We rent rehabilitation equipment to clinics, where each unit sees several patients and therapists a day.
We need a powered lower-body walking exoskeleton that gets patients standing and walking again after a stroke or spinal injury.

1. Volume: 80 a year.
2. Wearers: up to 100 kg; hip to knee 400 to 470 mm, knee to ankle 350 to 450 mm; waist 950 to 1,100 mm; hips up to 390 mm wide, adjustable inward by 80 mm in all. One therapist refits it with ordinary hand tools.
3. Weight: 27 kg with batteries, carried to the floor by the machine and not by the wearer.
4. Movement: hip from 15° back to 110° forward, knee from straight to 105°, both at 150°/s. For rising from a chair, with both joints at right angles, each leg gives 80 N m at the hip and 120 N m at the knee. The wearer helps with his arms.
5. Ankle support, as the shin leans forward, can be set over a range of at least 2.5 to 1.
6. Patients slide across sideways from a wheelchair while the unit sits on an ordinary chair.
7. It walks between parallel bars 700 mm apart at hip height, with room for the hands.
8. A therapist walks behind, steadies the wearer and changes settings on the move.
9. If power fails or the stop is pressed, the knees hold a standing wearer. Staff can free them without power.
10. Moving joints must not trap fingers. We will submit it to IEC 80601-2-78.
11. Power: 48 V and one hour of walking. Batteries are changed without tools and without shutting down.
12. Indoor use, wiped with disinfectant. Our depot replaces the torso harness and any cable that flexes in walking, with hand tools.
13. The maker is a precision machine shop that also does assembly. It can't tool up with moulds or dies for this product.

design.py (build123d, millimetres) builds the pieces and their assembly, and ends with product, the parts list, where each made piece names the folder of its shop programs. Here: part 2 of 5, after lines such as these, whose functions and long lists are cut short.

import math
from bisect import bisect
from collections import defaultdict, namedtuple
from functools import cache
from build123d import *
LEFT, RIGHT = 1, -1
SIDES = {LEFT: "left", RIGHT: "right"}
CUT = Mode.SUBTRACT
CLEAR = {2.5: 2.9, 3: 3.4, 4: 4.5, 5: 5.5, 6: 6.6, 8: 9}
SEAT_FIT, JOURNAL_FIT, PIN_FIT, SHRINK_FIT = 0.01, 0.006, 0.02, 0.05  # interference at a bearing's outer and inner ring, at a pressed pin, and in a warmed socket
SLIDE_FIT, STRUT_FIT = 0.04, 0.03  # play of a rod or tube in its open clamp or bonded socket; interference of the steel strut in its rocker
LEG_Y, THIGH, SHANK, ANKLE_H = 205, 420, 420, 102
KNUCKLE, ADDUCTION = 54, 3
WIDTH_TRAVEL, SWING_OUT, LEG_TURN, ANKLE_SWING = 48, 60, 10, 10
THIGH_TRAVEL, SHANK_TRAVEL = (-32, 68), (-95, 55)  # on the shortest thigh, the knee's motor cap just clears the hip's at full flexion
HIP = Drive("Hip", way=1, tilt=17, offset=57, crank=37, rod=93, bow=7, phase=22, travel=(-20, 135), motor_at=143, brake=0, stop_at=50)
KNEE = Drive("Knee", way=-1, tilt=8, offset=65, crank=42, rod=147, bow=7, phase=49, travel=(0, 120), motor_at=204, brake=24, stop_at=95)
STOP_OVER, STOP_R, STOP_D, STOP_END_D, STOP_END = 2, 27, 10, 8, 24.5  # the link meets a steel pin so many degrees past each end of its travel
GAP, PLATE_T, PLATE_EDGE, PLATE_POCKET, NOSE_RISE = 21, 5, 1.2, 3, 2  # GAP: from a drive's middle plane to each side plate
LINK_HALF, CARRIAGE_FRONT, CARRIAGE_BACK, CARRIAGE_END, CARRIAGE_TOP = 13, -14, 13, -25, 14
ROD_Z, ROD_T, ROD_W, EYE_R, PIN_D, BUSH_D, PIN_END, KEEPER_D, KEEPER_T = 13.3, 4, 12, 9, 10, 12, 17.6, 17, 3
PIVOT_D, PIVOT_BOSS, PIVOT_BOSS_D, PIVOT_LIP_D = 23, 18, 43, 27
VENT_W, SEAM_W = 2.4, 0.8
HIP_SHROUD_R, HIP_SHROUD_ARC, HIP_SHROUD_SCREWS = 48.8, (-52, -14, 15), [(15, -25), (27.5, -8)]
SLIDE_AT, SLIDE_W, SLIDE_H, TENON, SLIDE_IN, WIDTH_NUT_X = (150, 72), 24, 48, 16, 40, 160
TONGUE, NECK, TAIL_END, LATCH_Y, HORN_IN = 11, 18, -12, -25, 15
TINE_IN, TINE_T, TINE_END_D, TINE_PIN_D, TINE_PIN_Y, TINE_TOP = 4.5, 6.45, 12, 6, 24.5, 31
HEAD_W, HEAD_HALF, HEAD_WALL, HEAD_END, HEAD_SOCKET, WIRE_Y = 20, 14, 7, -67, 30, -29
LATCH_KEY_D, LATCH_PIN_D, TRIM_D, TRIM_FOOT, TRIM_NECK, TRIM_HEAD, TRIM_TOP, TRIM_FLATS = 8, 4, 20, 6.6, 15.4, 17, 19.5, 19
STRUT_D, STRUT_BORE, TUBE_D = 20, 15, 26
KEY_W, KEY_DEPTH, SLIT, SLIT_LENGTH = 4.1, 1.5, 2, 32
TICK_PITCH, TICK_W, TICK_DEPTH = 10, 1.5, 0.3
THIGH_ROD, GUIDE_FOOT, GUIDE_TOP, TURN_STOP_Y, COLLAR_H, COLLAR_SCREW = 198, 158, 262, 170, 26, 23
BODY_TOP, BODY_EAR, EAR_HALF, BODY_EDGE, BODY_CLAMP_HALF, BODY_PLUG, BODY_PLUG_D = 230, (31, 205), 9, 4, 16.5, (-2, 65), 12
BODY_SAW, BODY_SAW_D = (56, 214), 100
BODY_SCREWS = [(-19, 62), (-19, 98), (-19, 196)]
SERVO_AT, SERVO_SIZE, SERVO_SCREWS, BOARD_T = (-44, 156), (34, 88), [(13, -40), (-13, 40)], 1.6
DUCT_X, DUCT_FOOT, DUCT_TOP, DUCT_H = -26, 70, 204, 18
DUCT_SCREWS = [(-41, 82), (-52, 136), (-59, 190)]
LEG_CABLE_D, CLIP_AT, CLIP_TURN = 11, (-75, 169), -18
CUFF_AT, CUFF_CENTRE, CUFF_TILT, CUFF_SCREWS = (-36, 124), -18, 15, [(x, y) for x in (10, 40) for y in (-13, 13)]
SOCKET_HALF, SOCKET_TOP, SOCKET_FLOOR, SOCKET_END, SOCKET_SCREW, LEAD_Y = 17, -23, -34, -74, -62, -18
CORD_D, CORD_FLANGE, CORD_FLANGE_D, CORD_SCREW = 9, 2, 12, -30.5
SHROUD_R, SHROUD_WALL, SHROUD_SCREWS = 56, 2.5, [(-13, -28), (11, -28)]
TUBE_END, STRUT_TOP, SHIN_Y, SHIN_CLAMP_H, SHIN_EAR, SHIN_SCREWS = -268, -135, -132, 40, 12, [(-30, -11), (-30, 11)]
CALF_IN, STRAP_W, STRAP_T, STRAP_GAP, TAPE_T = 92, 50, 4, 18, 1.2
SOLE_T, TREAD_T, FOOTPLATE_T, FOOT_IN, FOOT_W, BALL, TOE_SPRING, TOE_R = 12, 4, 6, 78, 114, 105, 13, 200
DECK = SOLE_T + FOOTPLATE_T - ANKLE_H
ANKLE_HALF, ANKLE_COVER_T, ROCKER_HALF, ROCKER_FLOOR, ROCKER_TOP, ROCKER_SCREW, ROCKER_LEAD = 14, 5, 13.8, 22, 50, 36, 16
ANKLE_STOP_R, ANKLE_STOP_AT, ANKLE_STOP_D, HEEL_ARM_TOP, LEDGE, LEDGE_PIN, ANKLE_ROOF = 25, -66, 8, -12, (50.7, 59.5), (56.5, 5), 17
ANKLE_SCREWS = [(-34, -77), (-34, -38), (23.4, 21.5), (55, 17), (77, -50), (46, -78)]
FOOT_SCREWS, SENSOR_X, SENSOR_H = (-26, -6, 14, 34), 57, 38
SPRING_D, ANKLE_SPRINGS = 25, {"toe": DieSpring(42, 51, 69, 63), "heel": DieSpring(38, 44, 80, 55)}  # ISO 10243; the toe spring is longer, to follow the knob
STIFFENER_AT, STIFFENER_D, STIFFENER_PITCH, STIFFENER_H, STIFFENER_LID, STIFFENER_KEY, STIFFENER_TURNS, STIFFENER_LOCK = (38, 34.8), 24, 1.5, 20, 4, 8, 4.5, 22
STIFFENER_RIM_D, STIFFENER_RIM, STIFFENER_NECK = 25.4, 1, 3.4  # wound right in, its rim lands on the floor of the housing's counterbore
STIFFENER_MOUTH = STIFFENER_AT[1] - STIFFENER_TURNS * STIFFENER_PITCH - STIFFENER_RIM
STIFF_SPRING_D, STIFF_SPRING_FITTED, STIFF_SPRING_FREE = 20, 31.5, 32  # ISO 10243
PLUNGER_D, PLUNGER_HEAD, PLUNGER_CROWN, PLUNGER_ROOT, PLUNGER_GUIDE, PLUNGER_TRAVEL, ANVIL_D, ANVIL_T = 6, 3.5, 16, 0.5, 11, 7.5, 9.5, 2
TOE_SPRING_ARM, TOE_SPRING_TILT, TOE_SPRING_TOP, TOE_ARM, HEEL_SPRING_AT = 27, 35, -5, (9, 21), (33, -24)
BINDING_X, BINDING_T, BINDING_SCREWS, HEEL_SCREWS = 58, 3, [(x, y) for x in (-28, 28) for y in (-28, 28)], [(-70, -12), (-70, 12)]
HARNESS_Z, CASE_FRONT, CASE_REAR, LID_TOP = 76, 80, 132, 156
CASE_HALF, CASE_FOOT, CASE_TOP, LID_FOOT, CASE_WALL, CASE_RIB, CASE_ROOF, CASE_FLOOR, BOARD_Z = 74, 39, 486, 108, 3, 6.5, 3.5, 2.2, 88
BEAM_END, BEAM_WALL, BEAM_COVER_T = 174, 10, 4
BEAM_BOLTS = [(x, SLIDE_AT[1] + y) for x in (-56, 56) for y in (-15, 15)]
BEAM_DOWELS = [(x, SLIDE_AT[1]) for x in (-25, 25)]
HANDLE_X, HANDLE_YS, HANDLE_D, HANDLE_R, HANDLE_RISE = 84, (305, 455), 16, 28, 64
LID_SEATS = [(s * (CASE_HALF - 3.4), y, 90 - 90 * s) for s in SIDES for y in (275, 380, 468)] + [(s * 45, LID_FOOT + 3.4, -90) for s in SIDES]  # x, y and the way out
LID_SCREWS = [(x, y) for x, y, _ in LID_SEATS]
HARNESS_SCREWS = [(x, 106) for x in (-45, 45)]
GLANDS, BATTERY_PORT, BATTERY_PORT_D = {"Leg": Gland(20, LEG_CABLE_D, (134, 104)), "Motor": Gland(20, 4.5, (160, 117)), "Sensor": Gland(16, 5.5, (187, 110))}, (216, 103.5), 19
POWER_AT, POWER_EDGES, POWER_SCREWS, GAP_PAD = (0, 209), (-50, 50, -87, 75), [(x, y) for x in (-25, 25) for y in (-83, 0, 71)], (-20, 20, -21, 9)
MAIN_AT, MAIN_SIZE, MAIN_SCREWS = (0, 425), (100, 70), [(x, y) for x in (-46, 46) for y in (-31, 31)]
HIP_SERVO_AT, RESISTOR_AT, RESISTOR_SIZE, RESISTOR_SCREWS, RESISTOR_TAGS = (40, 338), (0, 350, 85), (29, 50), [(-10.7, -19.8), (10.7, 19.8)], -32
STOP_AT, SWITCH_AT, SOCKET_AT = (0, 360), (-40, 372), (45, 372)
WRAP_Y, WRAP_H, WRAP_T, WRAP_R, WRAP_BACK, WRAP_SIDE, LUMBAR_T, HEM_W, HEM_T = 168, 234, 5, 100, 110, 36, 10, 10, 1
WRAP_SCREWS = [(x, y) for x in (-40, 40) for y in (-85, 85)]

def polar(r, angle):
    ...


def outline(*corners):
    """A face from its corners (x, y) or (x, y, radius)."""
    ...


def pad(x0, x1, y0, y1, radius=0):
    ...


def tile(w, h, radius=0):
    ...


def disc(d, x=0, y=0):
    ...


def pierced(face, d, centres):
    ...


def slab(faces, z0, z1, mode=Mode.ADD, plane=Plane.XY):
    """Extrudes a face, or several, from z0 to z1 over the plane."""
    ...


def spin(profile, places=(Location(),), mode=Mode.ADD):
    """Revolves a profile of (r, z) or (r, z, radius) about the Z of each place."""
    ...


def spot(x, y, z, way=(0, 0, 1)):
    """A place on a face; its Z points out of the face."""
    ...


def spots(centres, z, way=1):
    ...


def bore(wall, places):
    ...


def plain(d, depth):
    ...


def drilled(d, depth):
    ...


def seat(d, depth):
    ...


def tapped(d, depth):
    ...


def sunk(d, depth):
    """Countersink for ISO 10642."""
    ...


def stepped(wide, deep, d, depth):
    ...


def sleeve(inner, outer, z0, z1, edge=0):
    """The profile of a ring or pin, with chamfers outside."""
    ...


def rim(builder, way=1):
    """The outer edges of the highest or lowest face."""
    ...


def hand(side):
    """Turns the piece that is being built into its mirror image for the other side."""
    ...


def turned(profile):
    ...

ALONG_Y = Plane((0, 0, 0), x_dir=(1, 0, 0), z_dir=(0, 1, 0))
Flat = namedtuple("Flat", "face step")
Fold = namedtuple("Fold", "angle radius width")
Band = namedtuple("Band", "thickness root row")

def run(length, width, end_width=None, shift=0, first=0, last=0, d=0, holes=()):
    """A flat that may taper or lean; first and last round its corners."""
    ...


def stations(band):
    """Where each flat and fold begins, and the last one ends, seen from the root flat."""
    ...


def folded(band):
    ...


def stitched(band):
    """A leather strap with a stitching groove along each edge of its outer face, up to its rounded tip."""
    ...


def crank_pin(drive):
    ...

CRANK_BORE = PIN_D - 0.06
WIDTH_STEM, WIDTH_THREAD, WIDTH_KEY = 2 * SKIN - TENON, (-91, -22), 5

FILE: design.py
WIDTH_SCREW = [(0, WIDTH_THREAD[0]), (3.1, WIDTH_THREAD[0]), (4, WIDTH_THREAD[0] + 0.9), (4, -4), (8.5, -4), (8.5, 0), (6, 0), (6, WIDTH_STEM - 0.6), (5.4, WIDTH_STEM), (0, WIDTH_STEM)]


@cache
def make_width_screw():
    with BuildPart() as piece:
        spin(WIDTH_SCREW)
        bore(drilled(WIDTH_KEY + 0.1, 8), [spot(0, 0, WIDTH_STEM)])
        slab(hexagon(WIDTH_KEY), WIDTH_STEM - 5, WIDTH_STEM, CUT)
    return piece.part


WIDTH_NUT = [(0, -16), (9.5, -16), (9.97, -15.5), (9.97, 11.9), (5.9, 11.9), (5.9, 14.5), (5.4, 15), (0, 15)]


@cache
def make_width_nut():
    with BuildPart() as piece:
        spin(WIDTH_NUT)
        bore(plain(8, 20), [spot(10, 0, 0, (1, 0, 0))])
    return piece.part


def hub_bores(drive):
    """The pivot shaft's and the crank pin's bores, and the cove in which the stop pin travels."""
    first, last = drive.travel[0] - STOP_OVER + 0.4, drive.travel[1] + STOP_OVER - 0.4
    cove = Edge.make_three_point_arc(*(polar(STOP_R, drive.stop_at + drive.way * flexion) for flexion in (first, (first + last) / 2, last)))
    slab(Face(Wire([cove]).offset_2d(STOP_D / 2 + 0.2)), -LINK_HALF, LINK_HALF, CUT)
    bore(seat(PIVOT_D, 2 * LINK_HALF), spots([(0, 0)], LINK_HALF))
    bore(seat(CRANK_BORE, 2 * LINK_HALF), spots([crank_pin(drive)], LINK_HALF))


@cache
def make_hip_link(side):
    """Crank and drum above; the drum ends in a step of 2 mm, which meets the stop pin under the guard. Below, the knuckle's tongue between the slots for two tines."""
    end, neck, root, r = TAIL_END - KNUCKLE, NECK - KNUCKLE, TINE_TOP + 4 - KNUCKLE, (TONGUE - TINE_IN) / 2 - 0.1
    slot = [(TONGUE, neck, 0.5), (TONGUE, root, r), (TINE_IN, root, r), (TINE_IN, end, 0.5)]
    face = outline((-24, 24, 22), (14, 24), (24, 15), (46.5, 13, 9), (46.5, -7, 9), (18, -15, 8), (HEAD_W, neck, 1), *slot, *((-x, y, r) for x, y, r in slot[::-1]), (-HEAD_W - 1, neck, 1), (-24, 0))
    corners = pad(end - 3, -KNUCKLE, -16, 16).cut(outline((end, -LINK_HALF, 11), (0, -LINK_HALF), (0, LINK_HALF), (end, LINK_HALF, 11))).face()
    with BuildPart() as piece:
        slab(face, -LINK_HALF, LINK_HALF)
        slab(corners, -TONGUE, TONGUE, CUT, Plane.YZ)
        hub_bores(HIP)
        bore(seat(PIN_D + 0.04, 2 * TINE_IN), [spot(TINE_IN, -KNUCKLE, 0, (1, 0, 0))])
        bore(plain(TINE_PIN_D - PIN_FIT, 2 * HEAD_W + 5), [TINE_PIN])
        bore(tapped(3, 6.5), spots(HIP_SHROUD_SCREWS, LINK_HALF) + spots(HIP_SHROUD_SCREWS, -LINK_HALF, -1))
        hand(side)
    return piece.part


TINE_PIN = spot(HEAD_W, TINE_PIN_Y - KNUCKLE, 0, (1, 0, 0))
TINE_END = tuple((Rot(0, 0, ADDUCTION) * Pos(LATCH_Y, TRIM_FOOT - TINE_END_D / 2)).position)[:2]


@cache
def make_latch_tine():
    """About the knuckle, X up and Y outward. Its round end has one width between trim bush and latch key at every trim."""
    x, y = TINE_END
    flanks = [[(x, y + s * 5.2, 0), (-11.5, y + s * 5.2, 6), (-5, s * LINK_HALF, 8), (12, s * LINK_HALF, 12), (TINE_TOP, s * 7, 5)] for s in SIDES]
    with BuildPart() as piece:
        slab([outline(*flanks[0], *flanks[1][::-1]), disc(TINE_END_D, x, y)], 0, TINE_T)
        bore(seat(PIN_D + 0.04, TINE_T), [spot(0, 0, TINE_T)])
        bore(seat(TINE_PIN_D - PIN_FIT, TINE_T), [spot(TINE_PIN_Y, 0, TINE_T)])
    return piece.part


# ---------------------------------------------------------------- thigh

TRIM_LOCK = spot(HEAD_W, LATCH_Y, (HEAD_HALF + HEAD_WALL) / 2, (1, 0, 0))


@cache
def make_slide_head():
    """The knuckle's fork. Its outer wall carries the trim bush; swung out, the flat horns of its ears lie on the hip link's shoulders."""
    fork = TONGUE + 0.1
    flat = [tuple((Rot(0, 0, SWING_OUT - ADDUCTION) * Pos(NECK, z)).position)[:2] for z in (-5, LINK_HALF - 3)]
    horn = outline((11, 0), (*flat[0], 4), (*flat[1], 1), (-5, flat[1][1], 2), (-5, 0))
    with BuildPart() as piece:
        slab(outline((-HEAD_W, HEAD_HALF), (-HEAD_W, -38, 20), (-14, HEAD_END, 3), (14, HEAD_END, 3), (HEAD_W, -38, 20), (HEAD_W, HEAD_HALF)), -HEAD_HALF, HEAD_HALF)
        fillet(piece.edges().filter_by(Axis.X).group_by(Axis.Y)[-1], HEAD_HALF - 1)
        slab(horn, -HEAD_W, HEAD_W, plane=Plane.YZ)
        for y, z in ((-10, HEAD_HALF), (5, 9)):  # clear of the roots of the link's tongue
            slab(pad(-HORN_IN, HORN_IN, y, 30, 3.5), z, 30, CUT)
        slab(pad(-fork, fork, LATCH_Y + TRIM_D / 2 + 2.5, 30, 3.5), -HEAD_HALF, HEAD_HALF, CUT)
        slab(pad(-fork, fork, LATCH_Y - TRIM_D / 2 - 0.4, 30, 3.5), -HEAD_HALF, HEAD_WALL, CUT)
        bore(seat(PIN_D - PIN_FIT, 2 * HEAD_W), [spot(HEAD_W, 0, 0, (1, 0, 0))])
        bore(plain(TRIM_D, HEAD_HALF), [spot(0, LATCH_Y, HEAD_HALF)])  # M20 x 1
        bore(plain(4, HEAD_W), [TRIM_LOCK])
        bore(seat(STRUT_D, HEAD_SOCKET), [spot(0, HEAD_END, 0, (0, -1, 0))])
        bore(seat(5, 2 * HEAD_HALF), [spot(0, HEAD_END + HEAD_SOCKET / 2, HEAD_HALF)])
        bore(drilled(4.1, 7.2), [spot(s * HEAD_W, WIRE_Y, 0, (s, 0, 0)) for s in SIDES])
        bore(seat(LATCH_PIN_D - PIN_FIT, 6.6), [Pos(0, LATCH_Y) * latch_stop(side) for side in SIDES])
    return piece.part


TRIM_RELIEF = [(TRIM_D / 2 - 0.8, TRIM_NECK), (TRIM_D / 2 - 0.8, TRIM_HEAD)]
TRIM_BUSH = [*sleeve(LATCH_KEY_D + 0.1, TRIM_D, TRIM_FOOT, TRIM_NECK, 0.6)[:3], (TRIM_D / 2, TRIM_NECK), *TRIM_RELIEF, (11, TRIM_HEAD), (11, TRIM_TOP), (LATCH_KEY_D / 2 + 0.05, TRIM_TOP)]


@cache
def make_trim_bush():
    """The leg's inward stop, which carries the latch: three turns in take the leg from 3 degrees inward to 4 outward"""
    with BuildPart() as piece:
        spin(TRIM_BUSH)
        slab(disc(30).cut(hexagon(TRIM_FLATS)).face(), TRIM_HEAD, TRIM_TOP, CUT)
    return piece.part


LEVER_FOOT, LEVER_TAIL, LEVER_SEAT, LEVER_TOP, LEVER_PIN_D, LEVER_PIN_Z = TRIM_TOP + 0.52, 24.4, 26, 29, 3, 22
KEY_BIT_D, KEY_BIT_W, KEY_BIT_H, KEY_ROOT, KEY_GRIP, KEY_THREAD = 18.6, 8.4, 6, 0.5, TRIM_FOOT - TINE_END_D - 0.03, (24.5, 32)
LATCH_TURN, LATCH_STOP_R, TRIGGER_AT, TRIGGER_T, TRIGGER_TURN, TRIGGER_POST_D = 90, 13.5, (0, -21), 3, 25, 5
TRIGGER_SPRING_AT, TRIGGER_SPRING_D, TRIGGER_SPRING_FITTED, TRIGGER_SPRING_FREE = (-15.5, -31, 22.6), 3, 12.5, 15
LATCH_KEY = [*sleeve(0, KEY_BIT_D, KEY_GRIP - KEY_BIT_H, KEY_GRIP, 0.2)[:-1], (LATCH_KEY_D / 2, KEY_GRIP, KEY_ROOT), *sleeve(0, LATCH_KEY_D, 0, KEY_THREAD[1], 0.9)[3:]]
LEVER_GROOVE, LEVER_GROOVE_DEPTH = tile(20, LEVER_PIN_D + 0.06, LEVER_PIN_D / 2), 4
LEVER_WINDOW = pad(-1.7, 1.7, -16.5, -7.5, 1.65)
KEY_PIN = spot(LATCH_KEY_D / 2, 0, LEVER_PIN_Z, (1, 0, 0))


def latch_stop(side):
    return Pos(*polar(LATCH_STOP_R, side * LATCH_TURN / 2 - 90), HEAD_HALF)


@cache
def make_latch_key():
    """Its T-shaped bit passes between the tines, and in a quarter turn rides up behind their round ends. Its nut is set so that the wave washer then lies flat."""
    with BuildPart() as piece:
        spin(LATCH_KEY)
        slab([pad(-KEY_BIT_D, KEY_BIT_D, s * KEY_BIT_W / 2, s * KEY_BIT_D) for s in SIDES], KEY_GRIP - KEY_BIT_H, KEY_GRIP + KEY_ROOT, CUT)
        bore(plain(LEVER_PIN_D - PIN_FIT, LATCH_KEY_D), [KEY_PIN])
    return piece.part


@cache
def make_latch_lever(side):
    x, y, z = TRIGGER_SPRING_AT
    with BuildPart() as piece:
        slab(outline((-16, 15, 8), (-19, -37, 6), (-9, -37, 3.5), (-9, -52, 4), (9, -52, 4), (9, -30, 20), (15, -14, 20), (15, 15, 8)), LEVER_FOOT, LEVER_TOP)
        chamfer(rim(piece), PLATE_EDGE)
        slab(outline((-11, -9.6), (0, -13.5), (10, -10), (22, -10), (22, -60), (-22, -60), (-22, -34), (-11, -34)).cut(disc(2 * LATCH_STOP_R)).face(), LEVER_FOOT, LEVER_TAIL, CUT)  # room for the trigger
        with BuildSketch(Plane.XY.offset(LEVER_FOOT)):
            SlotArc(Edge.make_three_point_arc(*(polar(LATCH_STOP_R, k * (LATCH_TURN / 2 - 0.6) - 90) for k in (-1, 0, 1))), LATCH_PIN_D + 0.4)
        extrude(amount=7.3, mode=CUT)
        slab(LEVER_WINDOW, LEVER_FOOT, LEVER_TOP, CUT)
        slab(LEVER_GROOVE, LEVER_FOOT, LEVER_FOOT + LEVER_GROOVE_DEPTH, CUT)  # turns the key by its cross pin
        bore(stepped(19, LEVER_TOP - LEVER_SEAT, LATCH_KEY_D + 0.1, LEVER_TOP - LEVER_FOOT), [spot(0, 0, LEVER_TOP)])
        bore(plain(TRIGGER_SPRING_D + 0.2, 5), [spot(x + 5, y, z, (1, 0, 0))])
        bore(sunk(3, LEVER_TOP - LEVER_TAIL), spots([TRIGGER_AT], LEVER_TOP))
        hand(side)
    return piece.part


@cache
def make_latch_trigger():
    """A sprung pawl: its nose stands behind the stop peg until the bright tab is pulled forward."""
    peg = latch_stop(LEFT).position - Vector(*TRIGGER_AT, HEAD_HALF)
    nose = Rot(0, 0, math.degrees(math.atan2(peg.Y, peg.X))) * pad(0, peg.length, -2.6, 2.6)
    arm = outline((-4.5, 0), (-4.5, -8.3), (-3, -8.3), (-3, -11.7), (-4.5, -11.7), (-4.5, -18, 3), (-13, -23, 3), (-13, -28, 3), (-21, -32, 5), (-16, -44, 5), (-6, -40, 5), (-7, -27, 3), (3, -20, 5), (3, 0))
    with BuildPart() as piece:
        slab(nose, 0, TRIGGER_T)
        slab(disc(2 * peg.length - LATCH_PIN_D - 0.4), 0, TRIGGER_T, Mode.INTERSECT)
        slab([arm, disc(10)], 0, TRIGGER_T)
        bore(plain(TRIGGER_POST_D, TRIGGER_T), [spot(0, 0, TRIGGER_T)])
    return piece.part


TRIGGER_POST = [(1.5, -1.2), (4, -1.2), (4, -0.1), (TRIGGER_POST_D / 2 - 0.03, -0.1), (TRIGGER_POST_D / 2 - 0.03, TRIGGER_T + 0.1), (1.5, TRIGGER_T + 0.1)]


@cache
def make_trigger_post():
    return turned(TRIGGER_POST)


def bent_rod(d, corners, radius):
    with BuildPart() as piece:
        with BuildLine() as path:
            FilletPolyline(*corners, radius=radius)
        with BuildSketch(Plane(corners[0], z_dir=Vector(corners[1]) - Vector(corners[0]))):
            Circle(d / 2)
        sweep(path=path.line)
    return piece.part


WIRE_D = 4
CABLE_GUIDE, CABLE_GUIDE_R = [(-7, 0, 0), (46, 0, 0), (46, 26, 0), (14, 26, 0), (14, 6, 0)], 11
LENGTH_GAUGE, LENGTH_GAUGE_R = [(-7, 0, 0), (27, 0, 0), (27, -86, 0)], 12


@cache
def make_cable_guide():
    return bent_rod(WIRE_D, CABLE_GUIDE, CABLE_GUIDE_R)


@cache
def make_length_gauge():
    return bent_rod(WIRE_D, LENGTH_GAUGE, LENGTH_GAUGE_R)


def slot(z0, z1, width, depth, radius, turn=0):
    """A slot along Z in a bar or tube, on the side that is turned so far from +X."""
    slab(pad(-width / 2, width / 2, z0, z1, min(width, z1 - z0) / 2), radius - depth, radius + 1, CUT, Plane(Rot(0, 0, turn) * Location(Plane.YZ)))


def ticks(zs):
    """The length scale, on both flanks."""
    for turn in (90, 270):
        slab([pad(-5, 5, z - TICK_W / 2, z + TICK_W / 2) for z in zs], STRUT_D / 2 - TICK_DEPTH, STRUT_D, CUT, Plane(Rot(0, 0, turn) * Location(Plane.YZ)))


ROD_TOP = THIGH - KNUCKLE + HEAD_END + HEAD_SOCKET
THIGH_KEY, SHANK_KEY = GUIDE_TOP - COLLAR_H / 2, TUBE_END + COLLAR_H / 2
THIGH_KEYWAY = (THIGH_KEY - THIGH_TRAVEL[1] - 2, THIGH_KEY - THIGH_TRAVEL[0] + 2)
SHANK_KEYWAY = (SHANK_KEY + SHANK_TRAVEL[0] - 2, SHANK_KEY + SHANK_TRAVEL[1] + 2)
THIGH_TICKS = range(GUIDE_TOP - 60, GUIDE_TOP + 40, TICK_PITCH)
SHANK_TICKS = range(TUBE_END - 90, TUBE_END + 60, TICK_PITCH)
THIGH_ROD_BLANK, STRUT_BLANK = sleeve(STRUT_BORE, STRUT_D - SLIDE_FIT, ROD_TOP - THIGH_ROD, ROD_TOP, 0.5), sleeve(STRUT_BORE, STRUT_D - SLIDE_FIT, ROCKER_FLOOR - SHANK, STRUT_TOP, 0.5)
GUIDE_TUBE_BLANK, SHANK_TUBE_BLANK = (sleeve(STRUT_D, TUBE_D - SLIDE_FIT, *ends, 0.5) for ends in ((GUIDE_FOOT, GUIDE_TOP), (TUBE_END, SOCKET_FLOOR)))


@cache
def make_thigh_rod():
    """Of the same tempered steel tube as the strut: every step bends it both ways, across keyway and scale."""
    with BuildPart() as piece:
        spin(THIGH_ROD_BLANK)
        slot(*THIGH_KEYWAY, KEY_W, KEY_DEPTH, STRUT_D / 2, 180)
        ticks(THIGH_TICKS)
        bore(plain(5, STRUT_D), [spot(0, STRUT_D / 2, ROD_TOP - HEAD_SOCKET / 2, (0, 1, 0))])
    return piece.part


TURN_SLOT = 8.4  # lets the leg turn by LEG_TURN each way


@cache
def make_guide_tube():
    with BuildPart() as piece:
        spin(GUIDE_TUBE_BLANK)
        slot(GUIDE_TOP - SLIT_LENGTH, GUIDE_TOP + 2, SLIT, 4, TUBE_D / 2)
        slot(TURN_STOP_Y - KEY_W / 2, TURN_STOP_Y + KEY_W / 2, TURN_SLOT, 5, TUBE_D / 2)
        bore(plain(6.2, 5), [spot(-TUBE_D / 2, 0, THIGH_KEY, (-1, 0, 0))])
    return piece.part


def split_ring(face, height, way):
    slab(face, -height / 2, height / 2)
    bore(seat(TUBE_D, height), [spot(0, 0, height / 2)])
    slab(pad(0, way * 50, -SLIT / 2, SLIT / 2), -height, height, CUT)


@cache
def make_collar():
    """Closes a slit tube on the rod or strut in it; its dog screw runs in their keyway."""
    with BuildPart() as piece:
        split_ring(outline((-20, -17, 14), (8, -17, 14), (16, -EAR_HALF, 5.5), (30, -EAR_HALF, 2), (30, EAR_HALF, 2), (16, EAR_HALF, 5.5), (8, 17, 14), (-20, 17, 14)), COLLAR_H, 1)
        bore(plain(CLEAR[6], 2 * EAR_HALF + 2), [spot(COLLAR_SCREW, EAR_HALF + 1, 0, (0, 1, 0))])
        bore(plain(6, 10), [spot(-20, 0, 0, (-1, 0, 0))])
    return piece.part


@cache
def make_thigh_body():
    """Holds the guide tube; its slit ear locks the leg's rotation."""
    face = outline((-26, 46, 12), (-8, 46, 8), (20, 70, 12), (20, 186, 8.5), (42, 194, 10), (42, 216, 10), (20, BODY_TOP, 6), (-20, BODY_TOP, 5), (-22, 217, 6.5), (-55, 213, 5), (-55, 202, 5), (-26, 202, 6.5),
                   (-26, 190, 5), (-16, 180, 6.5), (-16, 114, 6.5), (-26, 104, 5))
    with BuildPart() as piece:
        slab(face, -GAP, GAP)
        fillet(rim(piece) + rim(piece, -1), BODY_EDGE)
        for s in SIDES:
            slab(pad(20.5, 50, 175, 240), s * EAR_HALF, s * GAP, CUT)
            slab(pad(-10, 50, 158, 250, 7), s * BODY_CLAMP_HALF, s * GAP, CUT)  # thin flanks, which the ear's screw can close
            slab(pad(-10, 14, 76, 152, 7), s * (GAP - 8.5), s * GAP, CUT)
        slab(pad(-21.5, -12.5, 68, 92, 4.2), -GAP, GAP, CUT)
        depth = BODY_TOP - GUIDE_FOOT
        bore(seat(TUBE_D, depth) + [(10.5, -depth)] + drilled(21, 150)[1:], [spot(0, BODY_TOP, 0, (0, 1, 0))])
        slab(disc(BODY_SAW_D, *BODY_SAW), -SLIT / 2, SLIT / 2, CUT)
        bore(plain(CLEAR[6], 2 * EAR_HALF), spots([BODY_EAR], EAR_HALF))
        bore(tapped(4, 8), spots(BODY_SCREWS, GAP) + spots(BODY_SCREWS, -GAP, -1))
        bore(plain(6, 10), [spot(20, TURN_STOP_Y, 0, (1, 0, 0))])
        bore(plain(BODY_PLUG_D, 2 * GAP), spots([BODY_PLUG], GAP))
    return piece.part


@cache
def make_cable_duct(side):
    """The long cover on the thigh: it grips the leg cable at its mouth and hides the way in."""
    x, z = DUCT_X, LEG_CABLE_D / 2
    with BuildPart() as piece:
        slab(outline((x - 12, DUCT_FOOT), (x + 12, DUCT_FOOT), (x + 10, 140, 200), (x - 2, DUCT_TOP), (x - 28, DUCT_TOP - 3), (x - 17, 138, 200)), 0, DUCT_H)
        fillet(rim(piece), 5)
        slab(outline((x - 6, DUCT_FOOT + 8, 3), (x + 5, DUCT_FOOT + 8, 3), (x + 3.5, 139, 200), (x - 7.5, DUCT_TOP - 8, 3), (x - 20, DUCT_TOP - 9.5, 3), (x - 10.5, 139, 200)), DUCT_H - 0.8, DUCT_H, CUT)  # sunk panel
        slab([pad(u - 4.5, u + 12, v - 4.5, v + 4.5, 4) for u, v in DUCT_SCREWS], 0, 3)
        slab(outline((x - 9, DUCT_FOOT + 18), (x + 8.5, DUCT_FOOT + 18), (x + 7.5, 140, 200), (x - 4, DUCT_TOP - 3), (x - 25, DUCT_TOP - 5.5), (x - 14.5, 138, 200)), 0, DUCT_H - 2.5, CUT)
        slab(outline((x - z, 1), (x - z, -2 * z, z - 0.01), (x + z, -2 * z, z - 0.01), (x + z, 1)), DUCT_FOOT - 1, DUCT_FOOT + 20, CUT, ALONG_Y)
        bore(stepped(6.2, DUCT_H - 3, CLEAR[3], DUCT_H), spots(DUCT_SCREWS, DUCT_H))
        hand(side)
    return piece.part


CLIP_PLACE, CLIP_SCREWS, CLIP_RISE = Pos(*CLIP_AT) * Rot(0, 0, CLIP_TURN), [(0, -9), (0, 9)], 12
SENSOR_PORT = (-37, 96)


@cache
def make_cable_clip():
    """A long saddle that the leg cable snaps into."""
    with BuildPart() as piece:
        slab(outline((-6, 0), (-8.5, -CLIP_RISE - 7, 7), (8.5, -CLIP_RISE - 7, 7), (6, 0)), -17, 17, plane=ALONG_Y)
        slab([disc(LEG_CABLE_D, 0, -CLIP_RISE), pad(-3.6, 3.6, -30, -CLIP_RISE)], -18, 18, CUT, ALONG_Y)
        bore([(3.36, 12)] + sunk(3, 5), spots(CLIP_SCREWS, 5))
    return piece.part


SPACER_D = 9


def loop(width, thickness, radius, flank, front, flank_rivets=(), front_rivets=()):
    """A strap round a limb, whose end laps over the front; its root is the outer flank."""
    corner, lap = Fold(90, radius, width), thickness + 2 * TAPE_T
    return Band(thickness, 4, [run(flank, width), corner, run(front, width, d=4.2, holes=front_rivets), corner, run(flank, width, d=SPACER_D, holes=flank_rivets), corner, run(front + lap, width), corner, run(flank, width),
                               Fold(90, radius + lap, width), run(front, width), Fold(45, radius + lap, width), run(22, width, last=20)])


CUFF_FLANK, CUFF_R, CUFF_T, CUFF_PAD_T, BRACKET_T, BRACKET_RISE = 46, 64, 4, 5, 5, 34
CUFF_RIVETS = [(CUFF_FLANK / 2 + x, y) for x in (-14, 14) for y in (-12, 12)]
THIGH_STRAP = loop(STRAP_W, STRAP_T, CUFF_R, CUFF_FLANK, 10, flank_rivets=CUFF_RIVETS)
# The hip's peak torque puts 460 N on the cuff: 210 MPa in its hook, and 90 MPa of shear in its bracket
THIGH_CUFF = Band(CUFF_T, 2, [run(10, STRAP_W, first=8), Fold(40, CUFF_R - CUFF_T, STRAP_W), run(CUFF_FLANK, STRAP_W, d=4.2, holes=CUFF_RIVETS), Fold(90, CUFF_R - CUFF_T, STRAP_W), run(9, STRAP_W, last=8)])
PAD_R, PAD_W = CUFF_R - CUFF_T - CUFF_PAD_T, STRAP_W + 6
THIGH_PAD = Band(CUFF_PAD_T, 2, [run(13, PAD_W, first=8), Fold(40, PAD_R, PAD_W), run(CUFF_FLANK, PAD_W, d=9, holes=CUFF_RIVETS), Fold(90, PAD_R, PAD_W), run(12, PAD_W, last=8)])


def bracket_band(side):
    """It leans back from its screws, to centre the cuff on the thigh."""
    lean, half = side * (CUFF_CENTRE - CUFF_AT[0]), STRAP_W / 2
    foot = outline(*((x, side * y, r) for x, y, r in [(0, -21, 6), (46, -21, 6), (56, side * lean - half, 0), (56, side * lean + half, 0), (0, 21, 6)]))
    return Band(BRACKET_T, 0, [Flat(pierced(foot, CLEAR[5], CUFF_SCREWS), Pos(56, lean)), Fold(CUFF_TILT, 8 * BRACKET_T, STRAP_W),
                               run(BRACKET_RISE + 21, STRAP_W, last=6, d=4.2, holes=[(BRACKET_RISE + y, x - CUFF_FLANK / 2) for x, y in CUFF_RIVETS])])


@cache
def make_lap_tape(flank, radius):
    """Hook or loop tape, as it lies in a strap's lap."""
    return folded(Band(TAPE_T, 0, [run(flank, STRAP_W), Fold(90, radius, STRAP_W)]))

@cache
def make_thigh_strap():
    return stitched(THIGH_STRAP)


@cache
def make_thigh_cuff():
    return folded(THIGH_CUFF)


@cache
def make_thigh_pad():
    return folded(THIGH_PAD)


@cache
def make_cuff_bracket(side):
    return folded(bracket_band(side))


# ---------------------------------------------------------------- shank

SOCKET = pad(-20, 17, -SOCKET_HALF, SOCKET_HALF, 13)


@cache
def make_knee_link():
    x, y = crank_pin(KNEE)
    face = outline((18, 18, 16), (-3, 18, 3.5), (-3, 31), (x, y + 13, 8.5), (x - 13, y - 1, 8.5), (-20, -2, 20), (-20, SOCKET_END), (17, SOCKET_END),
                   (17, SOCKET_FLOOR + 4, 8), (28, -17.2, 1.5), (23.5, -17.2), (18, -11, 3.5))
    with BuildPart() as piece:
        slab(face, -SOCKET_HALF, SOCKET_HALF)
        for s in SIDES:
            slab(pad(-60, 30, SOCKET_TOP, 50), s * LINK_HALF, s * SOCKET_HALF, CUT)
        slab(tile(60, 60).cut(SOCKET).face(), SOCKET_END, SOCKET_FLOOR, CUT, ALONG_Y)
        hub_bores(KNEE)
        depth = SOCKET_FLOOR - SOCKET_END
        bore(seat(TUBE_D, depth) + [(CORD_D / 2, -depth)] + drilled(CORD_D, LEAD_Y + 2.5 - SOCKET_END)[1:], [spot(0, SOCKET_END, 0, (0, -1, 0))])
        bore(seat(7, 2 * LINK_HALF), [spot(0, LEAD_Y, LINK_HALF)])  # the foot's lead
        bore(plain(4, 20), [spot(20, CORD_SCREW, 0, (1, 0, 0))])  # a set screw holds the cord's head
        bore(plain(6, 10), [spot(-20, SOCKET_SCREW, 0, (-1, 0, 0))])
        bore(tapped(3, 6), spots(SHROUD_SCREWS, SOCKET_HALF) + spots(SHROUD_SCREWS, -SOCKET_HALF, -1))
    return piece.part


def sector(r0, r1, first, last):
    """A part of a ring, anticlockwise from one angle to the other."""
    inner, outer = ([polar(r, angle) for angle in (first, (first + last) / 2, last)] for r in (r0, r1))
    return Face(Wire([Edge.make_three_point_arc(*outer), Edge.make_line(outer[2], inner[2]), Edge.make_three_point_arc(*inner[::-1]), Edge.make_line(inner[0], outer[0])]))


@cache
def make_knee_shroud():
    """Turns with the shank, and keeps the mouth under the knee guard shut at every flexion; its tongue passes between the rods"""
    half, inner = GAP - 0.6, SHROUD_R - SHROUD_WALL
    with BuildPart() as piece:
        slab(sector(inner, SHROUD_R, 154, 265), -half, half)
        slab(sector(inner, SHROUD_R, 122, 154), 0.5 - LINK_HALF, LINK_HALF - 0.5)
        slab(Pos(-0.3, 0) * SOCKET, SOCKET_END, SOCKET_FLOOR, CUT, ALONG_Y)
        for s in SIDES:
            slab(sector(PIVOT_BOSS_D / 2 + 1, SHROUD_R, 154, 265), s * (half - 2), s * half)
            slab(pad(-20, 17, -SHROUD_R, SOCKET_TOP, 1), s * SOCKET_HALF, s * half)
        slab(disc(2 * SHROUD_R), -half, half, Mode.INTERSECT)
        bore(sunk(3, 4), spots(SHROUD_SCREWS, half) + spots(SHROUD_SCREWS, -half, -1))
    return piece.part


@cache
def make_shank_tube():
    with BuildPart() as piece:
        spin(SHANK_TUBE_BLANK)
        slot(TUBE_END - 2, TUBE_END + SLIT_LENGTH, SLIT, 4, TUBE_D / 2)
        bore(plain(6.2, 5), [spot(-TUBE_D / 2, 0, SHANK_KEY, (-1, 0, 0))])
        bore(plain(KEY_W, 5), [spot(-TUBE_D / 2, 0, SOCKET_SCREW, (-1, 0, 0))])
    return piece.part


@cache
def make_shank_strut():
    """Of tempered steel: push-off bends it from nil to 210 MPa at the rocker, where it endures about 300. Keyway and hole lie on the side that is then pressed."""
    with BuildPart() as piece:
        spin(STRUT_BLANK, [Rot(0, 0, 90)])
        slot(*SHANK_KEYWAY, KEY_W, KEY_DEPTH, STRUT_D / 2, 180)
        ticks(SHANK_TICKS)
        bore(plain(KEY_W, 6), [spot(-STRUT_D / 2, 0, ROCKER_SCREW - SHANK, (-1, 0, 0))])
    return piece.part


@cache
def make_shin_clamp():
    """The shin bracket's two screws draw it shut."""
    with BuildPart() as piece:
        split_ring(outline((17, -17, 16), (17, 17, 16), (-7, 17, 10), (-12, SHIN_EAR, 6.5), (-44, SHIN_EAR, 2), (-44, -SHIN_EAR, 2), (-12, -SHIN_EAR, 6.5), (-7, -17, 10)), SHIN_CLAMP_H, -1)
        bore(plain(CLEAR[6], SHIN_EAR), [spot(x, -SHIN_EAR, z, (0, -1, 0)) for x, z in SHIN_SCREWS])
        bore(plain(6, SHIN_EAR), [spot(x, SHIN_EAR, z, (0, 1, 0)) for x, z in SHIN_SCREWS])
    return piece.part


SHIN_ROOT, SHIN_FLAT, SHIN_R, SHIN_H, SHIN_RIVETS = -15, 28, 46, 2 * STRAP_W + STRAP_GAP, [(6, 0), (22, 0)]
SHIN_FRONT, SHIN_REACH, SHIN_BAR, SHIN_ROOT_T, SHIN_TIP_T = 68, CALF_IN + SHIN_EAR - SHIN_FLAT / 2, 16, 11, 6
SHIN_TAPER = (30, 66)
SHIN_BRACKET_SCREWS = spots([(SHIN_ROOT - x, y) for x, y in SHIN_SCREWS], SHIN_ROOT_T)
SHIN_BRACKET_RIVETS = [spot(SHIN_FRONT + SHIN_TIP_T, y, -SHIN_REACH - x, (1, 0, 0)) for x, y in SHIN_RIVETS]
SHELL_RIVETS = [(x, y + k * (STRAP_W + STRAP_GAP) / 2) for k in (-1, 0, 1) for x, y in SHIN_RIVETS]
SHIN_SHELL = Band(2, 2, [run(16, SHIN_H, first=14), Fold(90, SHIN_R - 2, SHIN_H), run(SHIN_FLAT, SHIN_H, d=4.2, holes=SHELL_RIVETS), Fold(90, SHIN_R - 2, SHIN_H), run(16, SHIN_H, last=14)])
SHIN_PAD = Band(5, 2, [run(22, SHIN_H + 8, first=16), Fold(90, SHIN_R - 7, SHIN_H + 8), run(SHIN_FLAT, SHIN_H + 8, d=9, holes=SHELL_RIVETS), Fold(90, SHIN_R - 7, SHIN_H + 8), run(22, SHIN_H + 8, last=16)])
SHIN_STRAP = loop(STRAP_W, STRAP_T, SHIN_R, SHIN_FLAT, SHIN_FLAT, front_rivets=SHIN_RIVETS)


@cache
def make_shin_bracket():
    """It reaches round the shin, and tapers with its bending moment: 270 MPa at the 1350 N under which the knee's brake slips."""
    end, thick, thin = SHIN_REACH + SHIN_FLAT + 3, SHIN_FRONT + SHIN_ROOT_T, SHIN_FRONT + SHIN_TIP_T
    plan = outline((0, 0, 1), (38, 0, 16), (SHIN_FRONT, 30, 16), (SHIN_FRONT, end, 1), (thin, end, 4), (thin, SHIN_REACH - 1, 20), (thick, SHIN_TAPER[1], 20), (thick, 25.5, 27), (42.5, -SHIN_ROOT_T, 27),
                   (12, -SHIN_ROOT_T, 6), (0, -6, 2))
    with BuildPart() as piece:
        slab(plan, -SHIN_CLAMP_H / 2, SHIN_CLAMP_H / 2, plane=ALONG_Y)
        slab([outline((s * SHIN_CLAMP_H / 2, -SHIN_TAPER[0]), (s * SHIN_BAR / 2, -SHIN_TAPER[1], 40), (s * SHIN_BAR / 2, -end), (s * SHIN_CLAMP_H / 2, -end)) for s in SIDES], 0, thick, CUT, Plane.YZ)
        bore(plain(CLEAR[6], SHIN_ROOT_T), SHIN_BRACKET_SCREWS)
        bore(plain(4.2, SHIN_TIP_T), SHIN_BRACKET_RIVETS)
    return piece.part


@cache
def make_shin_shell():
    return folded(SHIN_SHELL)


@cache
def make_shin_pad():
    return folded(SHIN_PAD)


@cache
def make_shin_strap():
    return stitched(SHIN_STRAP)


# ---------------------------------------------------------------- ankle and foot

TOE_SPRING_AXES = Rot(0, 0, TOE_SPRING_TILT) * Pos(-TOE_SPRING_ARM, 0)
STIFFENER, ANVIL = spot(*STIFFENER_AT, 0, (0, 1, 0)), spot(STIFFENER_AT[0] + 1, HEEL_ARM_TOP, 0, (0, 1, 0))
KNOB_LOCK = TOE_SPRING_AXES * spot(-10, sum(TOE_ARM) / 2, 0, (-1, 0, 0))
ANKLE_REAR = [(20, ANKLE_ROOF, 2), (21, 34, 3), (55, 31, 5), (85, -50, 6), (80, -72, 6), (66, DECK, 4), (-40, DECK, 3)]


def toe_spring(x, y):
    """A point beside the front spring's axis, in the ankle's side view."""
    p = (TOE_SPRING_AXES * Pos(x, y)).position
    return p.X, p.Y


@cache
def make_ankle_housing():
    """A wall between two covers; its floor has a nest for each spring, and at push-off the rocker's heel arm lies flat under its ledge."""
    ledge = lambda x: HEEL_ARM_TOP / math.cos(math.radians(ANKLE_SWING)) + x * math.tan(math.radians(ANKLE_SWING))
    toe, heel, nest = TOE_SPRING_TOP - ANKLE_SPRINGS["toe"].fitted, HEEL_SPRING_AT[1] - ANKLE_SPRINGS["heel"].fitted, SPRING_D / 2 + 3.6
    inside = [(-38.5, -32, 2), (-30, -34, 2), (-30, -56, 6), (*toe_spring(-nest, toe + 9), 2), (*toe_spring(-nest, toe), 3.5), (*toe_spring(nest - 2, toe), 0.5),
              (HEEL_SPRING_AT[0] - nest, heel, 3.5), (HEEL_SPRING_AT[0] + nest, heel, 3.5), (HEEL_SPRING_AT[0] + nest, heel + 6, 1), (70, heel + 6, 4), (72, -36, 6),
              (LEDGE[1], -14, 6), (LEDGE[1], ledge(LEDGE[1]), 3.2), (LEDGE[0], ledge(LEDGE[0]), 0.5), (LEDGE[0], ANKLE_ROOF, 3.2)]
    with BuildPart() as piece:
        slab(outline(*ANKLE_REAR, *inside), -ANKLE_HALF, ANKLE_HALF)
        bore(tapped(3, 7), spots(ANKLE_SCREWS, ANKLE_HALF) + spots(ANKLE_SCREWS, -ANKLE_HALF, -1))
        bore(tapped(6, 12), [spot(x, DECK, 0, (0, -1, 0)) for x in FOOT_SCREWS])
        bore(plain(11, heel + 6 - DECK), [spot(SENSOR_X, DECK, 0, (0, -1, 0))])
        bore(stepped(STIFFENER_RIM_D + 0.2, STIFFENER_AT[1] - STIFFENER_MOUTH, STIFFENER_D, 24), [STIFFENER])
        bore(plain(CLEAR[4], 2 * ANKLE_HALF), [spot(STIFFENER_AT[0], STIFFENER_LOCK, ANKLE_HALF)])
        bore(seat(6 - PIN_FIT, 2 * ANKLE_HALF), spots([LEDGE_PIN], ANKLE_HALF))
        bore(plain(10.5, 2 * ANKLE_HALF), spots([((a + b) / 2, DECK + 10) for a, b in zip(FOOT_SCREWS, FOOT_SCREWS[1:])], ANKLE_HALF))  # lighten the floor
    return piece.part


ANKLE_POCKET = [(-28, -72), (68, -70), (72, -42), (61, -8), (49, -3), (49, 14), (15, 14), (22, -16), (22, -33), (0, -33), (-6, -16), (-28, -16)]  # the foot's lead passes the rocker in it
ANKLE_SEAM_LINE, ANKLE_SEAM_W, ANKLE_SEAM_DEPTH = [(29, 36), (29, 12), (66, 9)], 1, 0.4  # sets off the block that holds the stiffness screw
ANKLE_SEAM = Face(Wire.make_polygon(ANKLE_SEAM_LINE, close=False).offset_2d(ANKLE_SEAM_W / 2))


@cache
def make_ankle_cover(side):
    with BuildPart() as piece:
        slab(outline(*ANKLE_REAR[1:], (-38, -12, 4), (-20, -4, 8), (-12, 22, 8), (19, 24, 5.5)), ANKLE_HALF, ANKLE_HALF + ANKLE_COVER_T)
        chamfer(rim(piece), PLATE_EDGE)
        slab(outline(*((x, y, 5.5) for x, y in ANKLE_POCKET)), ANKLE_HALF, ANKLE_HALF + PLATE_POCKET, CUT)
        slab(ANKLE_SEAM, ANKLE_HALF + ANKLE_COVER_T - ANKLE_SEAM_DEPTH, ANKLE_HALF + ANKLE_COVER_T, CUT)
        bore(plain(4, ANKLE_COVER_T), [spot(STIFFENER_AT[0], STIFFENER_LOCK, ANKLE_HALF + ANKLE_COVER_T)])
        bore(seat(6.02, 4), spots([LEDGE_PIN], ANKLE_HALF, -1))
        bore(sunk(3, ANKLE_COVER_T), spots(ANKLE_SCREWS, ANKLE_HALF + ANKLE_COVER_T))
        bore(seat(PIN_D, 4), spots([(0, 0)], ANKLE_HALF, -1))
        bore(seat(ANKLE_STOP_D, 4), spots([polar(ANKLE_STOP_R, ANKLE_STOP_AT)], ANKLE_HALF, -1))
        hand(side)
    return piece.part


def rocker_socket(side):
    """The strut leans in the rocker as the leg does at the knuckle, so that the sole stands flat."""
    return Pos(0, ROCKER_SCREW) * Rot(side * ADDUCTION, 0, 0) * Pos(0, -ROCKER_SCREW)


def rocker_lead(side):
    return Pos(0, 0, (rocker_socket(side) * Pos(0, ROCKER_LEAD)).position.Z)


@cache
def make_rocker(side):
    """The shank's foot: an arm for each spring, and a cove that meets the stop pin at heel strike."""
    x, y = HEEL_SPRING_AT
    low, high = TOE_ARM
    face = outline((-14, ROCKER_TOP, 1), (-18, 42, 6), (-18, 13, 3.5), (*toe_spring(-10, high), 2), (*toe_spring(-10, low), 2), (*toe_spring(14.5, low), 3.5), (*toe_spring(14.5, -5), 5), (-2, -13, 5), (13, -13, 3.5),
                   (x - 15.5, y, 1), (53.5, y, 2), (58, HEEL_ARM_TOP, 2.4), (26, HEEL_ARM_TOP, 6.5), (26, 2, 5), (13, 8, 3.5), (13, ROCKER_TOP, 1))
    with BuildPart() as piece:
        slab(face, -ROCKER_HALF, ROCKER_HALF)
        with BuildSketch():
            SlotArc(Edge.make_three_point_arc(*(polar(ANKLE_STOP_R, ANKLE_STOP_AT + k * (ANKLE_SWING - 0.3)) for k in (-1, 0, 1))), ANKLE_STOP_D + 0.4)
        extrude(amount=ROCKER_HALF, both=True, mode=CUT)
        spin(sleeve(0, 11.6, 0, 3), [spot(x, y, 0, (0, -1, 0))])  # centres the rear spring
        bore(plain(ANVIL_D + 0.1, ANVIL_T / 2), [ANVIL])
        bore(seat(BUSH_D, 2 * ROCKER_HALF), [spot(0, 0, ROCKER_HALF)])
        d, depth = STRUT_D - SLIDE_FIT - STRUT_FIT, ROCKER_TOP - 1 - ROCKER_FLOOR
        mouth = rocker_socket(side) * spot(0, ROCKER_TOP - 1, 0, (0, 1, 0))
        slab(tile(50, 50), 0, 5, CUT, Plane(mouth))
        bore(seat(d, depth) + [(CORD_D / 2, -depth)] + drilled(CORD_D, ROCKER_TOP - ROCKER_LEAD + 3.5)[1:], [mouth])
        bore(plain(7, 13), [rocker_lead(side) * spot(13, ROCKER_LEAD, 0, (1, 0, 0))])  # the cord's plug is drawn out through it
        bore(plain(4, ROCKER_HALF), [spot(0, ROCKER_LEAD, side * ROCKER_HALF, (0, 0, side))])  # a set screw holds the cord's boot
        bore(plain(6, 10), [spot(-18, ROCKER_SCREW, 0, (-1, 0, 0))])
        bore(plain(8, high - low), [TOE_SPRING_AXES * spot(0, high, 0, (0, 1, 0))])
        bore(plain(4, 10), [KNOB_LOCK])
    return piece.part


KNOB_THREAD, KNOB_TURNS = (-6, 26), 3
ANKLE_KNOB = [(0, KNOB_THREAD[0]), (3.1, KNOB_THREAD[0]), (4, KNOB_THREAD[0] + 0.9), (4, 28), (9, 28), (14, 33), (14, 45), (11, 48), (8, 48), (6, 44), (0, 44)]


@cache
def make_ankle_knob():
    """Winds up both springs, which go in slack, and sets the angle at which the foot rests."""
    return turned(ANKLE_KNOB)


PLUNGER_SEAT = -STIFFENER_LID - STIFF_SPRING_FITTED
GUIDE_END = PLUNGER_SEAT + PLUNGER_TRAVEL
PLUNGER_TOP = GUIDE_END + PLUNGER_GUIDE
PLUNGER_STEM_D = PLUNGER_D - 0.16  # runs free as quenched
STIFFENER_WELL = (STIFF_SPRING_D / 4 - 0.1, STIFF_SPRING_D / 2 + 0.15)
STIFFENER_RELIEF = [(11, -STIFFENER_NECK), (11, -STIFFENER_RIM)]
STIFFNESS_SCREW = [(PLUNGER_D / 2 + PLUNGER_ROOT, GUIDE_END), (STIFFENER_WELL[0], GUIDE_END), *((r, -STIFFENER_LID) for r in STIFFENER_WELL), (STIFFENER_WELL[1], -STIFFENER_H), *sleeve(0, STIFFENER_D, -STIFFENER_H, 0, 0.9)[1:3],
                   (STIFFENER_D / 2, -STIFFENER_NECK), *STIFFENER_RELIEF, *sleeve(STIFFENER_KEY + 0.1, STIFFENER_RIM_D, -STIFFENER_RIM, 0)[1:], (STIFFENER_KEY / 2 + 0.05, PLUNGER_TOP), (PLUNGER_D / 2, PLUNGER_TOP),
                   (PLUNGER_D / 2, GUIDE_END + PLUNGER_ROOT), (PLUNGER_D / 2 + PLUNGER_ROOT, GUIDE_END + PLUNGER_ROOT)]
PLUNGER_NOSE = [(r, PLUNGER_SEAT - PLUNGER_HEAD + PLUNGER_CROWN - math.sqrt(PLUNGER_CROWN ** 2 - r ** 2)) for r in (0, 2.25, 4.5)]
STIFFNESS_PLUNGER = [PLUNGER_NOSE[-1], (9.5, PLUNGER_SEAT - 1.4), (9.5, PLUNGER_SEAT), (PLUNGER_STEM_D / 2, PLUNGER_SEAT), *sleeve(0, PLUNGER_STEM_D, PLUNGER_SEAT, PLUNGER_TOP, 0.2)[3:]]


@cache
def make_stiffness_screw():
    """A cup for the spring, round a guide for the plunger."""
    with BuildPart() as piece:
        spin(STIFFNESS_SCREW)
        slab(hexagon(STIFFENER_KEY), 0.5 - STIFFENER_LID, 0, CUT)
    return piece.part


@cache
def make_stiffness_plunger():
    """Its hardened crown bears on the rocker's anvil; a screw in its stem keeps the spring seated."""
    with BuildPart() as piece:
        with BuildSketch(Plane.XZ) as section:
            with BuildLine():
                ThreePointArc(*PLUNGER_NOSE)
                Polyline(*STIFFNESS_PLUNGER, PLUNGER_NOSE[0])
            make_face()
            fillet(section.vertices().sort_by_distance(STIFFNESS_PLUNGER[3])[0], PLUNGER_ROOT)
        revolve(axis=Axis.Z)
        bore(tapped(4, 7.5), [spot(0, 0, PLUNGER_TOP)])
    return piece.part


SEAT_FLOOR = KNOB_THREAD[0] - TOE_SPRING_TOP  # the knob's tip stands on it, deep in the seat's cup
SPRING_SEAT = [(0, -6), (5.6, -6), (6.1, -5.5), (6.1, 0), (11, 0), (11, 2.5), (7, 2.5), (6, 5.5), (4.1, 5.5), (4.1, SEAT_FLOOR), (0, SEAT_FLOOR)]


@cache
def make_spring_seat():
    return turned(SPRING_SEAT)


def foot_band(side, thickness, radius, holes=()):
    """The foot's outline, toe toward +X, with a shelf for the ankle on its outer side."""
    half, shelf = FOOT_W / 2, FOOT_IN + ANKLE_HALF + ANKLE_COVER_T + 2
    heel = outline(*((x, side * y, r) for x, y, r in [(BALL, -half, 0), (BALL, half, 0), (82, half, 30), (46, shelf, 12), (-68, shelf, 10), (-82, 20, 60), (-80, -44, 38), (20, -46, 150), (85, -half, 100)]))
    for d, centres in holes:
        heel = pierced(heel, d, centres)
    toe = outline(*((x, side * y, r) for x, y, r in [(0, -half, 0), (70, -half + 6, 46), (70, half - 14, 52), (0, half, 0)]))
    return Band(thickness, 0, [Flat(heel, Pos(BALL, 0)), Fold(TOE_SPRING, radius, FOOT_W), Flat(toe, Pos(70, 0))])


def footplate_band(side):
    return foot_band(side, FOOTPLATE_T, TOE_R, [(11, [(-SENSOR_X, side * FOOT_IN)])])


def midsole_band(side):
    return foot_band(side, SOLE_T - TREAD_T, TOE_R + FOOTPLATE_T)


def sole_band(side):
    return foot_band(side, TREAD_T, TOE_R + FOOTPLATE_T + SOLE_T - TREAD_T)


@cache
def make_footplate(side):
    with BuildPart() as piece:
        add(folded(footplate_band(side)))
        bore(sunk(6, FOOTPLATE_T), spots([(-x, side * FOOT_IN) for x in FOOT_SCREWS], 0, -1))
        bore(plain(4, FOOTPLATE_T), spots([(BINDING_X + x, y) for x, y in BINDING_SCREWS] + HEEL_SCREWS, FOOTPLATE_T))
    return piece.part


@cache
def make_midsole(side):
    return folded(midsole_band(side))


@cache
def make_sole(side):
    return folded(sole_band(side))


BINDING_BASE, WING_TIP = 92, 24
BINDING = Band(BINDING_T, 4, [run(WING_TIP, 44, 66, first=14), Fold(45, 35, 66), run(34, 66, 90, shift=-8), Fold(90, 6, 90),
                              run(BINDING_BASE, 90, d=CLEAR[4], holes=[(BINDING_BASE / 2 + y, x) for x, y in BINDING_SCREWS]),
                              Fold(90, 6, 90), run(34, 90, 66, shift=8), Fold(45, 35, 66), run(WING_TIP, 66, 44, last=14)])
INSTEP_R = (stations(BINDING)[-1].position.X - BINDING_BASE / 2) * math.sqrt(2)
INSTEP_W, INSTEP_T, TOOTH_PITCH, RATCHET_BASE = 24, 2, 4, 2
INSTEP_STRAP = Band(INSTEP_T, 0, [run(WING_TIP + RATCHET_BASE, INSTEP_W, first=8), Fold(90, INSTEP_R, INSTEP_W), run(WING_TIP + 16, INSTEP_W, last=8)])


@cache
def make_binding():
    return folded(BINDING)


@cache
def make_heel_stop():
    with BuildPart() as piece:
        slab(outline((-56, -38, 1), (-78, -30, 24), (-78, 30, 24), (-56, 38, 1), (-55, 34, 1), (-65, 24, 14), (-65, -24, 14), (-55, -34, 1)), 0, 12)
        bore(stepped(7.6, 6, CLEAR[4], 12), spots(HEEL_SCREWS, 12))
    return piece.part


# ---------------------------------------------------------------- back unit

HANDLE_FEET = [(s * HANDLE_X, y) for s in SIDES for y in HANDLE_YS]
BOARD_POSTS = [(at[0] + x, at[1] + y) for at, screws in [(POWER_AT, POWER_SCREWS), (MAIN_AT, MAIN_SCREWS), *(((s * HIP_SERVO_AT[0], HIP_SERVO_AT[1]), SERVO_SCREWS) for s in SIDES)] for x, y in screws]


@cache
def make_back_frame():
    """A tray for the boards, with an ear for each foot of the handles."""
    flank = [(CASE_HALF, CASE_FOOT, 8)]
    for y in HANDLE_YS:
        flank += [(CASE_HALF, y - 8, 5.5), (HANDLE_X + 8, y - 8, 7.5), (HANDLE_X + 8, y + 8, 7.5), (CASE_HALF, y + 8, 5.5)]
    flank += [(CASE_HALF, CASE_TOP, 7)]
    inner, sill, (boss, _) = CASE_HALF - CASE_WALL, LID_FOOT + CASE_WALL, HARNESS_SCREWS[1]
    ribs = [sill - 4, *sorted({y for _, y in LID_SCREWS})[1:]]
    bays = lambda half, gap, y0, y1: [pad(a, b, y0, y1, 6) for a, b in ((-half, -boss - gap), (gap - boss, boss - gap), (boss + gap, half))]
    with BuildPart() as piece:
        slab(outline(*flank, *((-x, y, r) for x, y, r in flank[::-1])), CASE_FRONT, CASE_REAR)
        slab(pad(CASE_RIB - CASE_HALF, CASE_HALF - CASE_RIB, sill + 4, CASE_TOP - CASE_ROOF, 11), CASE_FRONT + CASE_FLOOR, CASE_REAR, CUT)
        slab([pad(-inner, inner, max(a, sill) + 4, b - 4, 11) for a, b in zip(ribs, ribs[1:])], CASE_FRONT + CASE_FLOOR, CASE_REAR, CUT)
        slab(bays(inner, 4, sill, sill + 30), CASE_FRONT + CASE_FLOOR, CASE_REAR, CUT)
        slab(pad(1 - inner, inner - 1, CASE_FOOT + 4, LID_FOOT - 8, 11), CASE_FRONT, CASE_REAR - 12, CUT)
        slab(bays(inner - 1, 6, SLIDE_AT[1], LID_FOOT - 0.5), CASE_FRONT, CASE_REAR - 12, CUT)
        slab([pad(a, b, CASE_FOOT + 10, LID_FOOT - 14, 7) for a, b in ((-47, -31), (-19, 19), (31, 47))], CASE_FRONT, CASE_REAR - 3, CUT)
        slab([disc(6.5, *p) for p in BOARD_POSTS], CASE_FRONT + CASE_FLOOR, BOARD_Z)
        slab(Pos(*RESISTOR_AT[:2]) * tile(*RESISTOR_SIZE, 2), CASE_FRONT + CASE_FLOOR, RESISTOR_AT[2])
        bore(plain(3, BOARD_Z - CASE_FRONT), spots(BOARD_POSTS, BOARD_Z) + [Pos(*RESISTOR_AT) * p for p in spots(RESISTOR_SCREWS, 0)])
        bore(tapped(3, 8), spots(LID_SCREWS, CASE_REAR))
        bore(plain(6, 12), spots(BEAM_BOLTS, CASE_REAR))
        bore(seat(5 - PIN_FIT, 12), spots(BEAM_DOWELS, CASE_REAR))
        bore(plain(CLEAR[6], CASE_REAR - CASE_FRONT), spots(HANDLE_FEET, CASE_REAR))
        bore(tapped(6, 15), spots(HARNESS_SCREWS, CASE_FRONT, -1))
        bore(plain(CLEAR[5], CASE_FLOOR), spots([(x, WRAP_Y + y) for x, y in WRAP_SCREWS if y > 0], CASE_FRONT + CASE_FLOOR))  # room for the tips of the wrap's screws
        for d, (y, z) in [(gland.thread, gland.at) for gland in GLANDS.values()] + [(BATTERY_PORT_D, BATTERY_PORT)]:  # glands M20 and M16 x 1.5
            bore(plain(d, CASE_RIB), [spot(s * CASE_HALF, y, z, (s, 0, 0)) for s in SIDES])
    return piece.part


@cache
def make_back_lid():
    with BuildPart() as piece:
        for inset, mode in ((0, Mode.ADD), (2.5, CUT)):
            rings = [(CASE_REAR, 0), (CASE_REAR + 8, 0.5), (LID_TOP - 7 - inset / 2, 4), (LID_TOP - inset, 14)]
            loft([Pos(0, 0, z) * pad(k + inset - CASE_HALF, CASE_HALF - k - inset, LID_FOOT + k + inset, CASE_TOP - k - inset, 7 + k) for z, k in rings], mode=mode)
        slab([Pos(x, y) * Rot(0, 0, way) * pad(-8, 3.2, -5.5, 5.5, 2) for x, y, way in LID_SEATS], CASE_REAR, LID_TOP - 6)
        slab([Pos(x, y) * Rot(0, 0, way) * pad(-3.4, 9, -3.4, 3.4, 3) for x, y, way in LID_SEATS], CASE_REAR + 4, LID_TOP, CUT)
        bore(plain(CLEAR[3], 4), spots(LID_SCREWS, CASE_REAR + 4))
        for d, at in ((16.2, STOP_AT), (16.2, SWITCH_AT), (12.2, SOCKET_AT)):
            bore(plain(d, 4), spots([at], LID_TOP))
        slab([pad(-30, 30, y, y + VENT_W, 1) for y in (*range(150, 200, 8), *range(420, 460, 8))], LID_TOP - 4, LID_TOP, CUT)
    return piece.part


BEAM_HALF, BEAM_WAIST = SLIDE_H / 2 + BEAM_WALL, SLIDE_H / 2 + 6  # the walls are thinner between the cover's middle screws
BEAM_EDGE = [(s * x, y, r) for s in (-1, 1) for x, y, r in [(8, BEAM_HALF, 3), (16, BEAM_WAIST, 12), (84, BEAM_WAIST, 12), (92, BEAM_HALF, 3), (BEAM_END, BEAM_HALF, 3)][::s]]
BEAM_FACE = Pos(0, SLIDE_AT[1]) * outline(*BEAM_EDGE, *((x, -y, r) for x, y, r in BEAM_EDGE[::-1]))
WIDTH_NUTS = [(s * WIDTH_NUT_X, SLIDE_AT[1]) for s in SIDES]
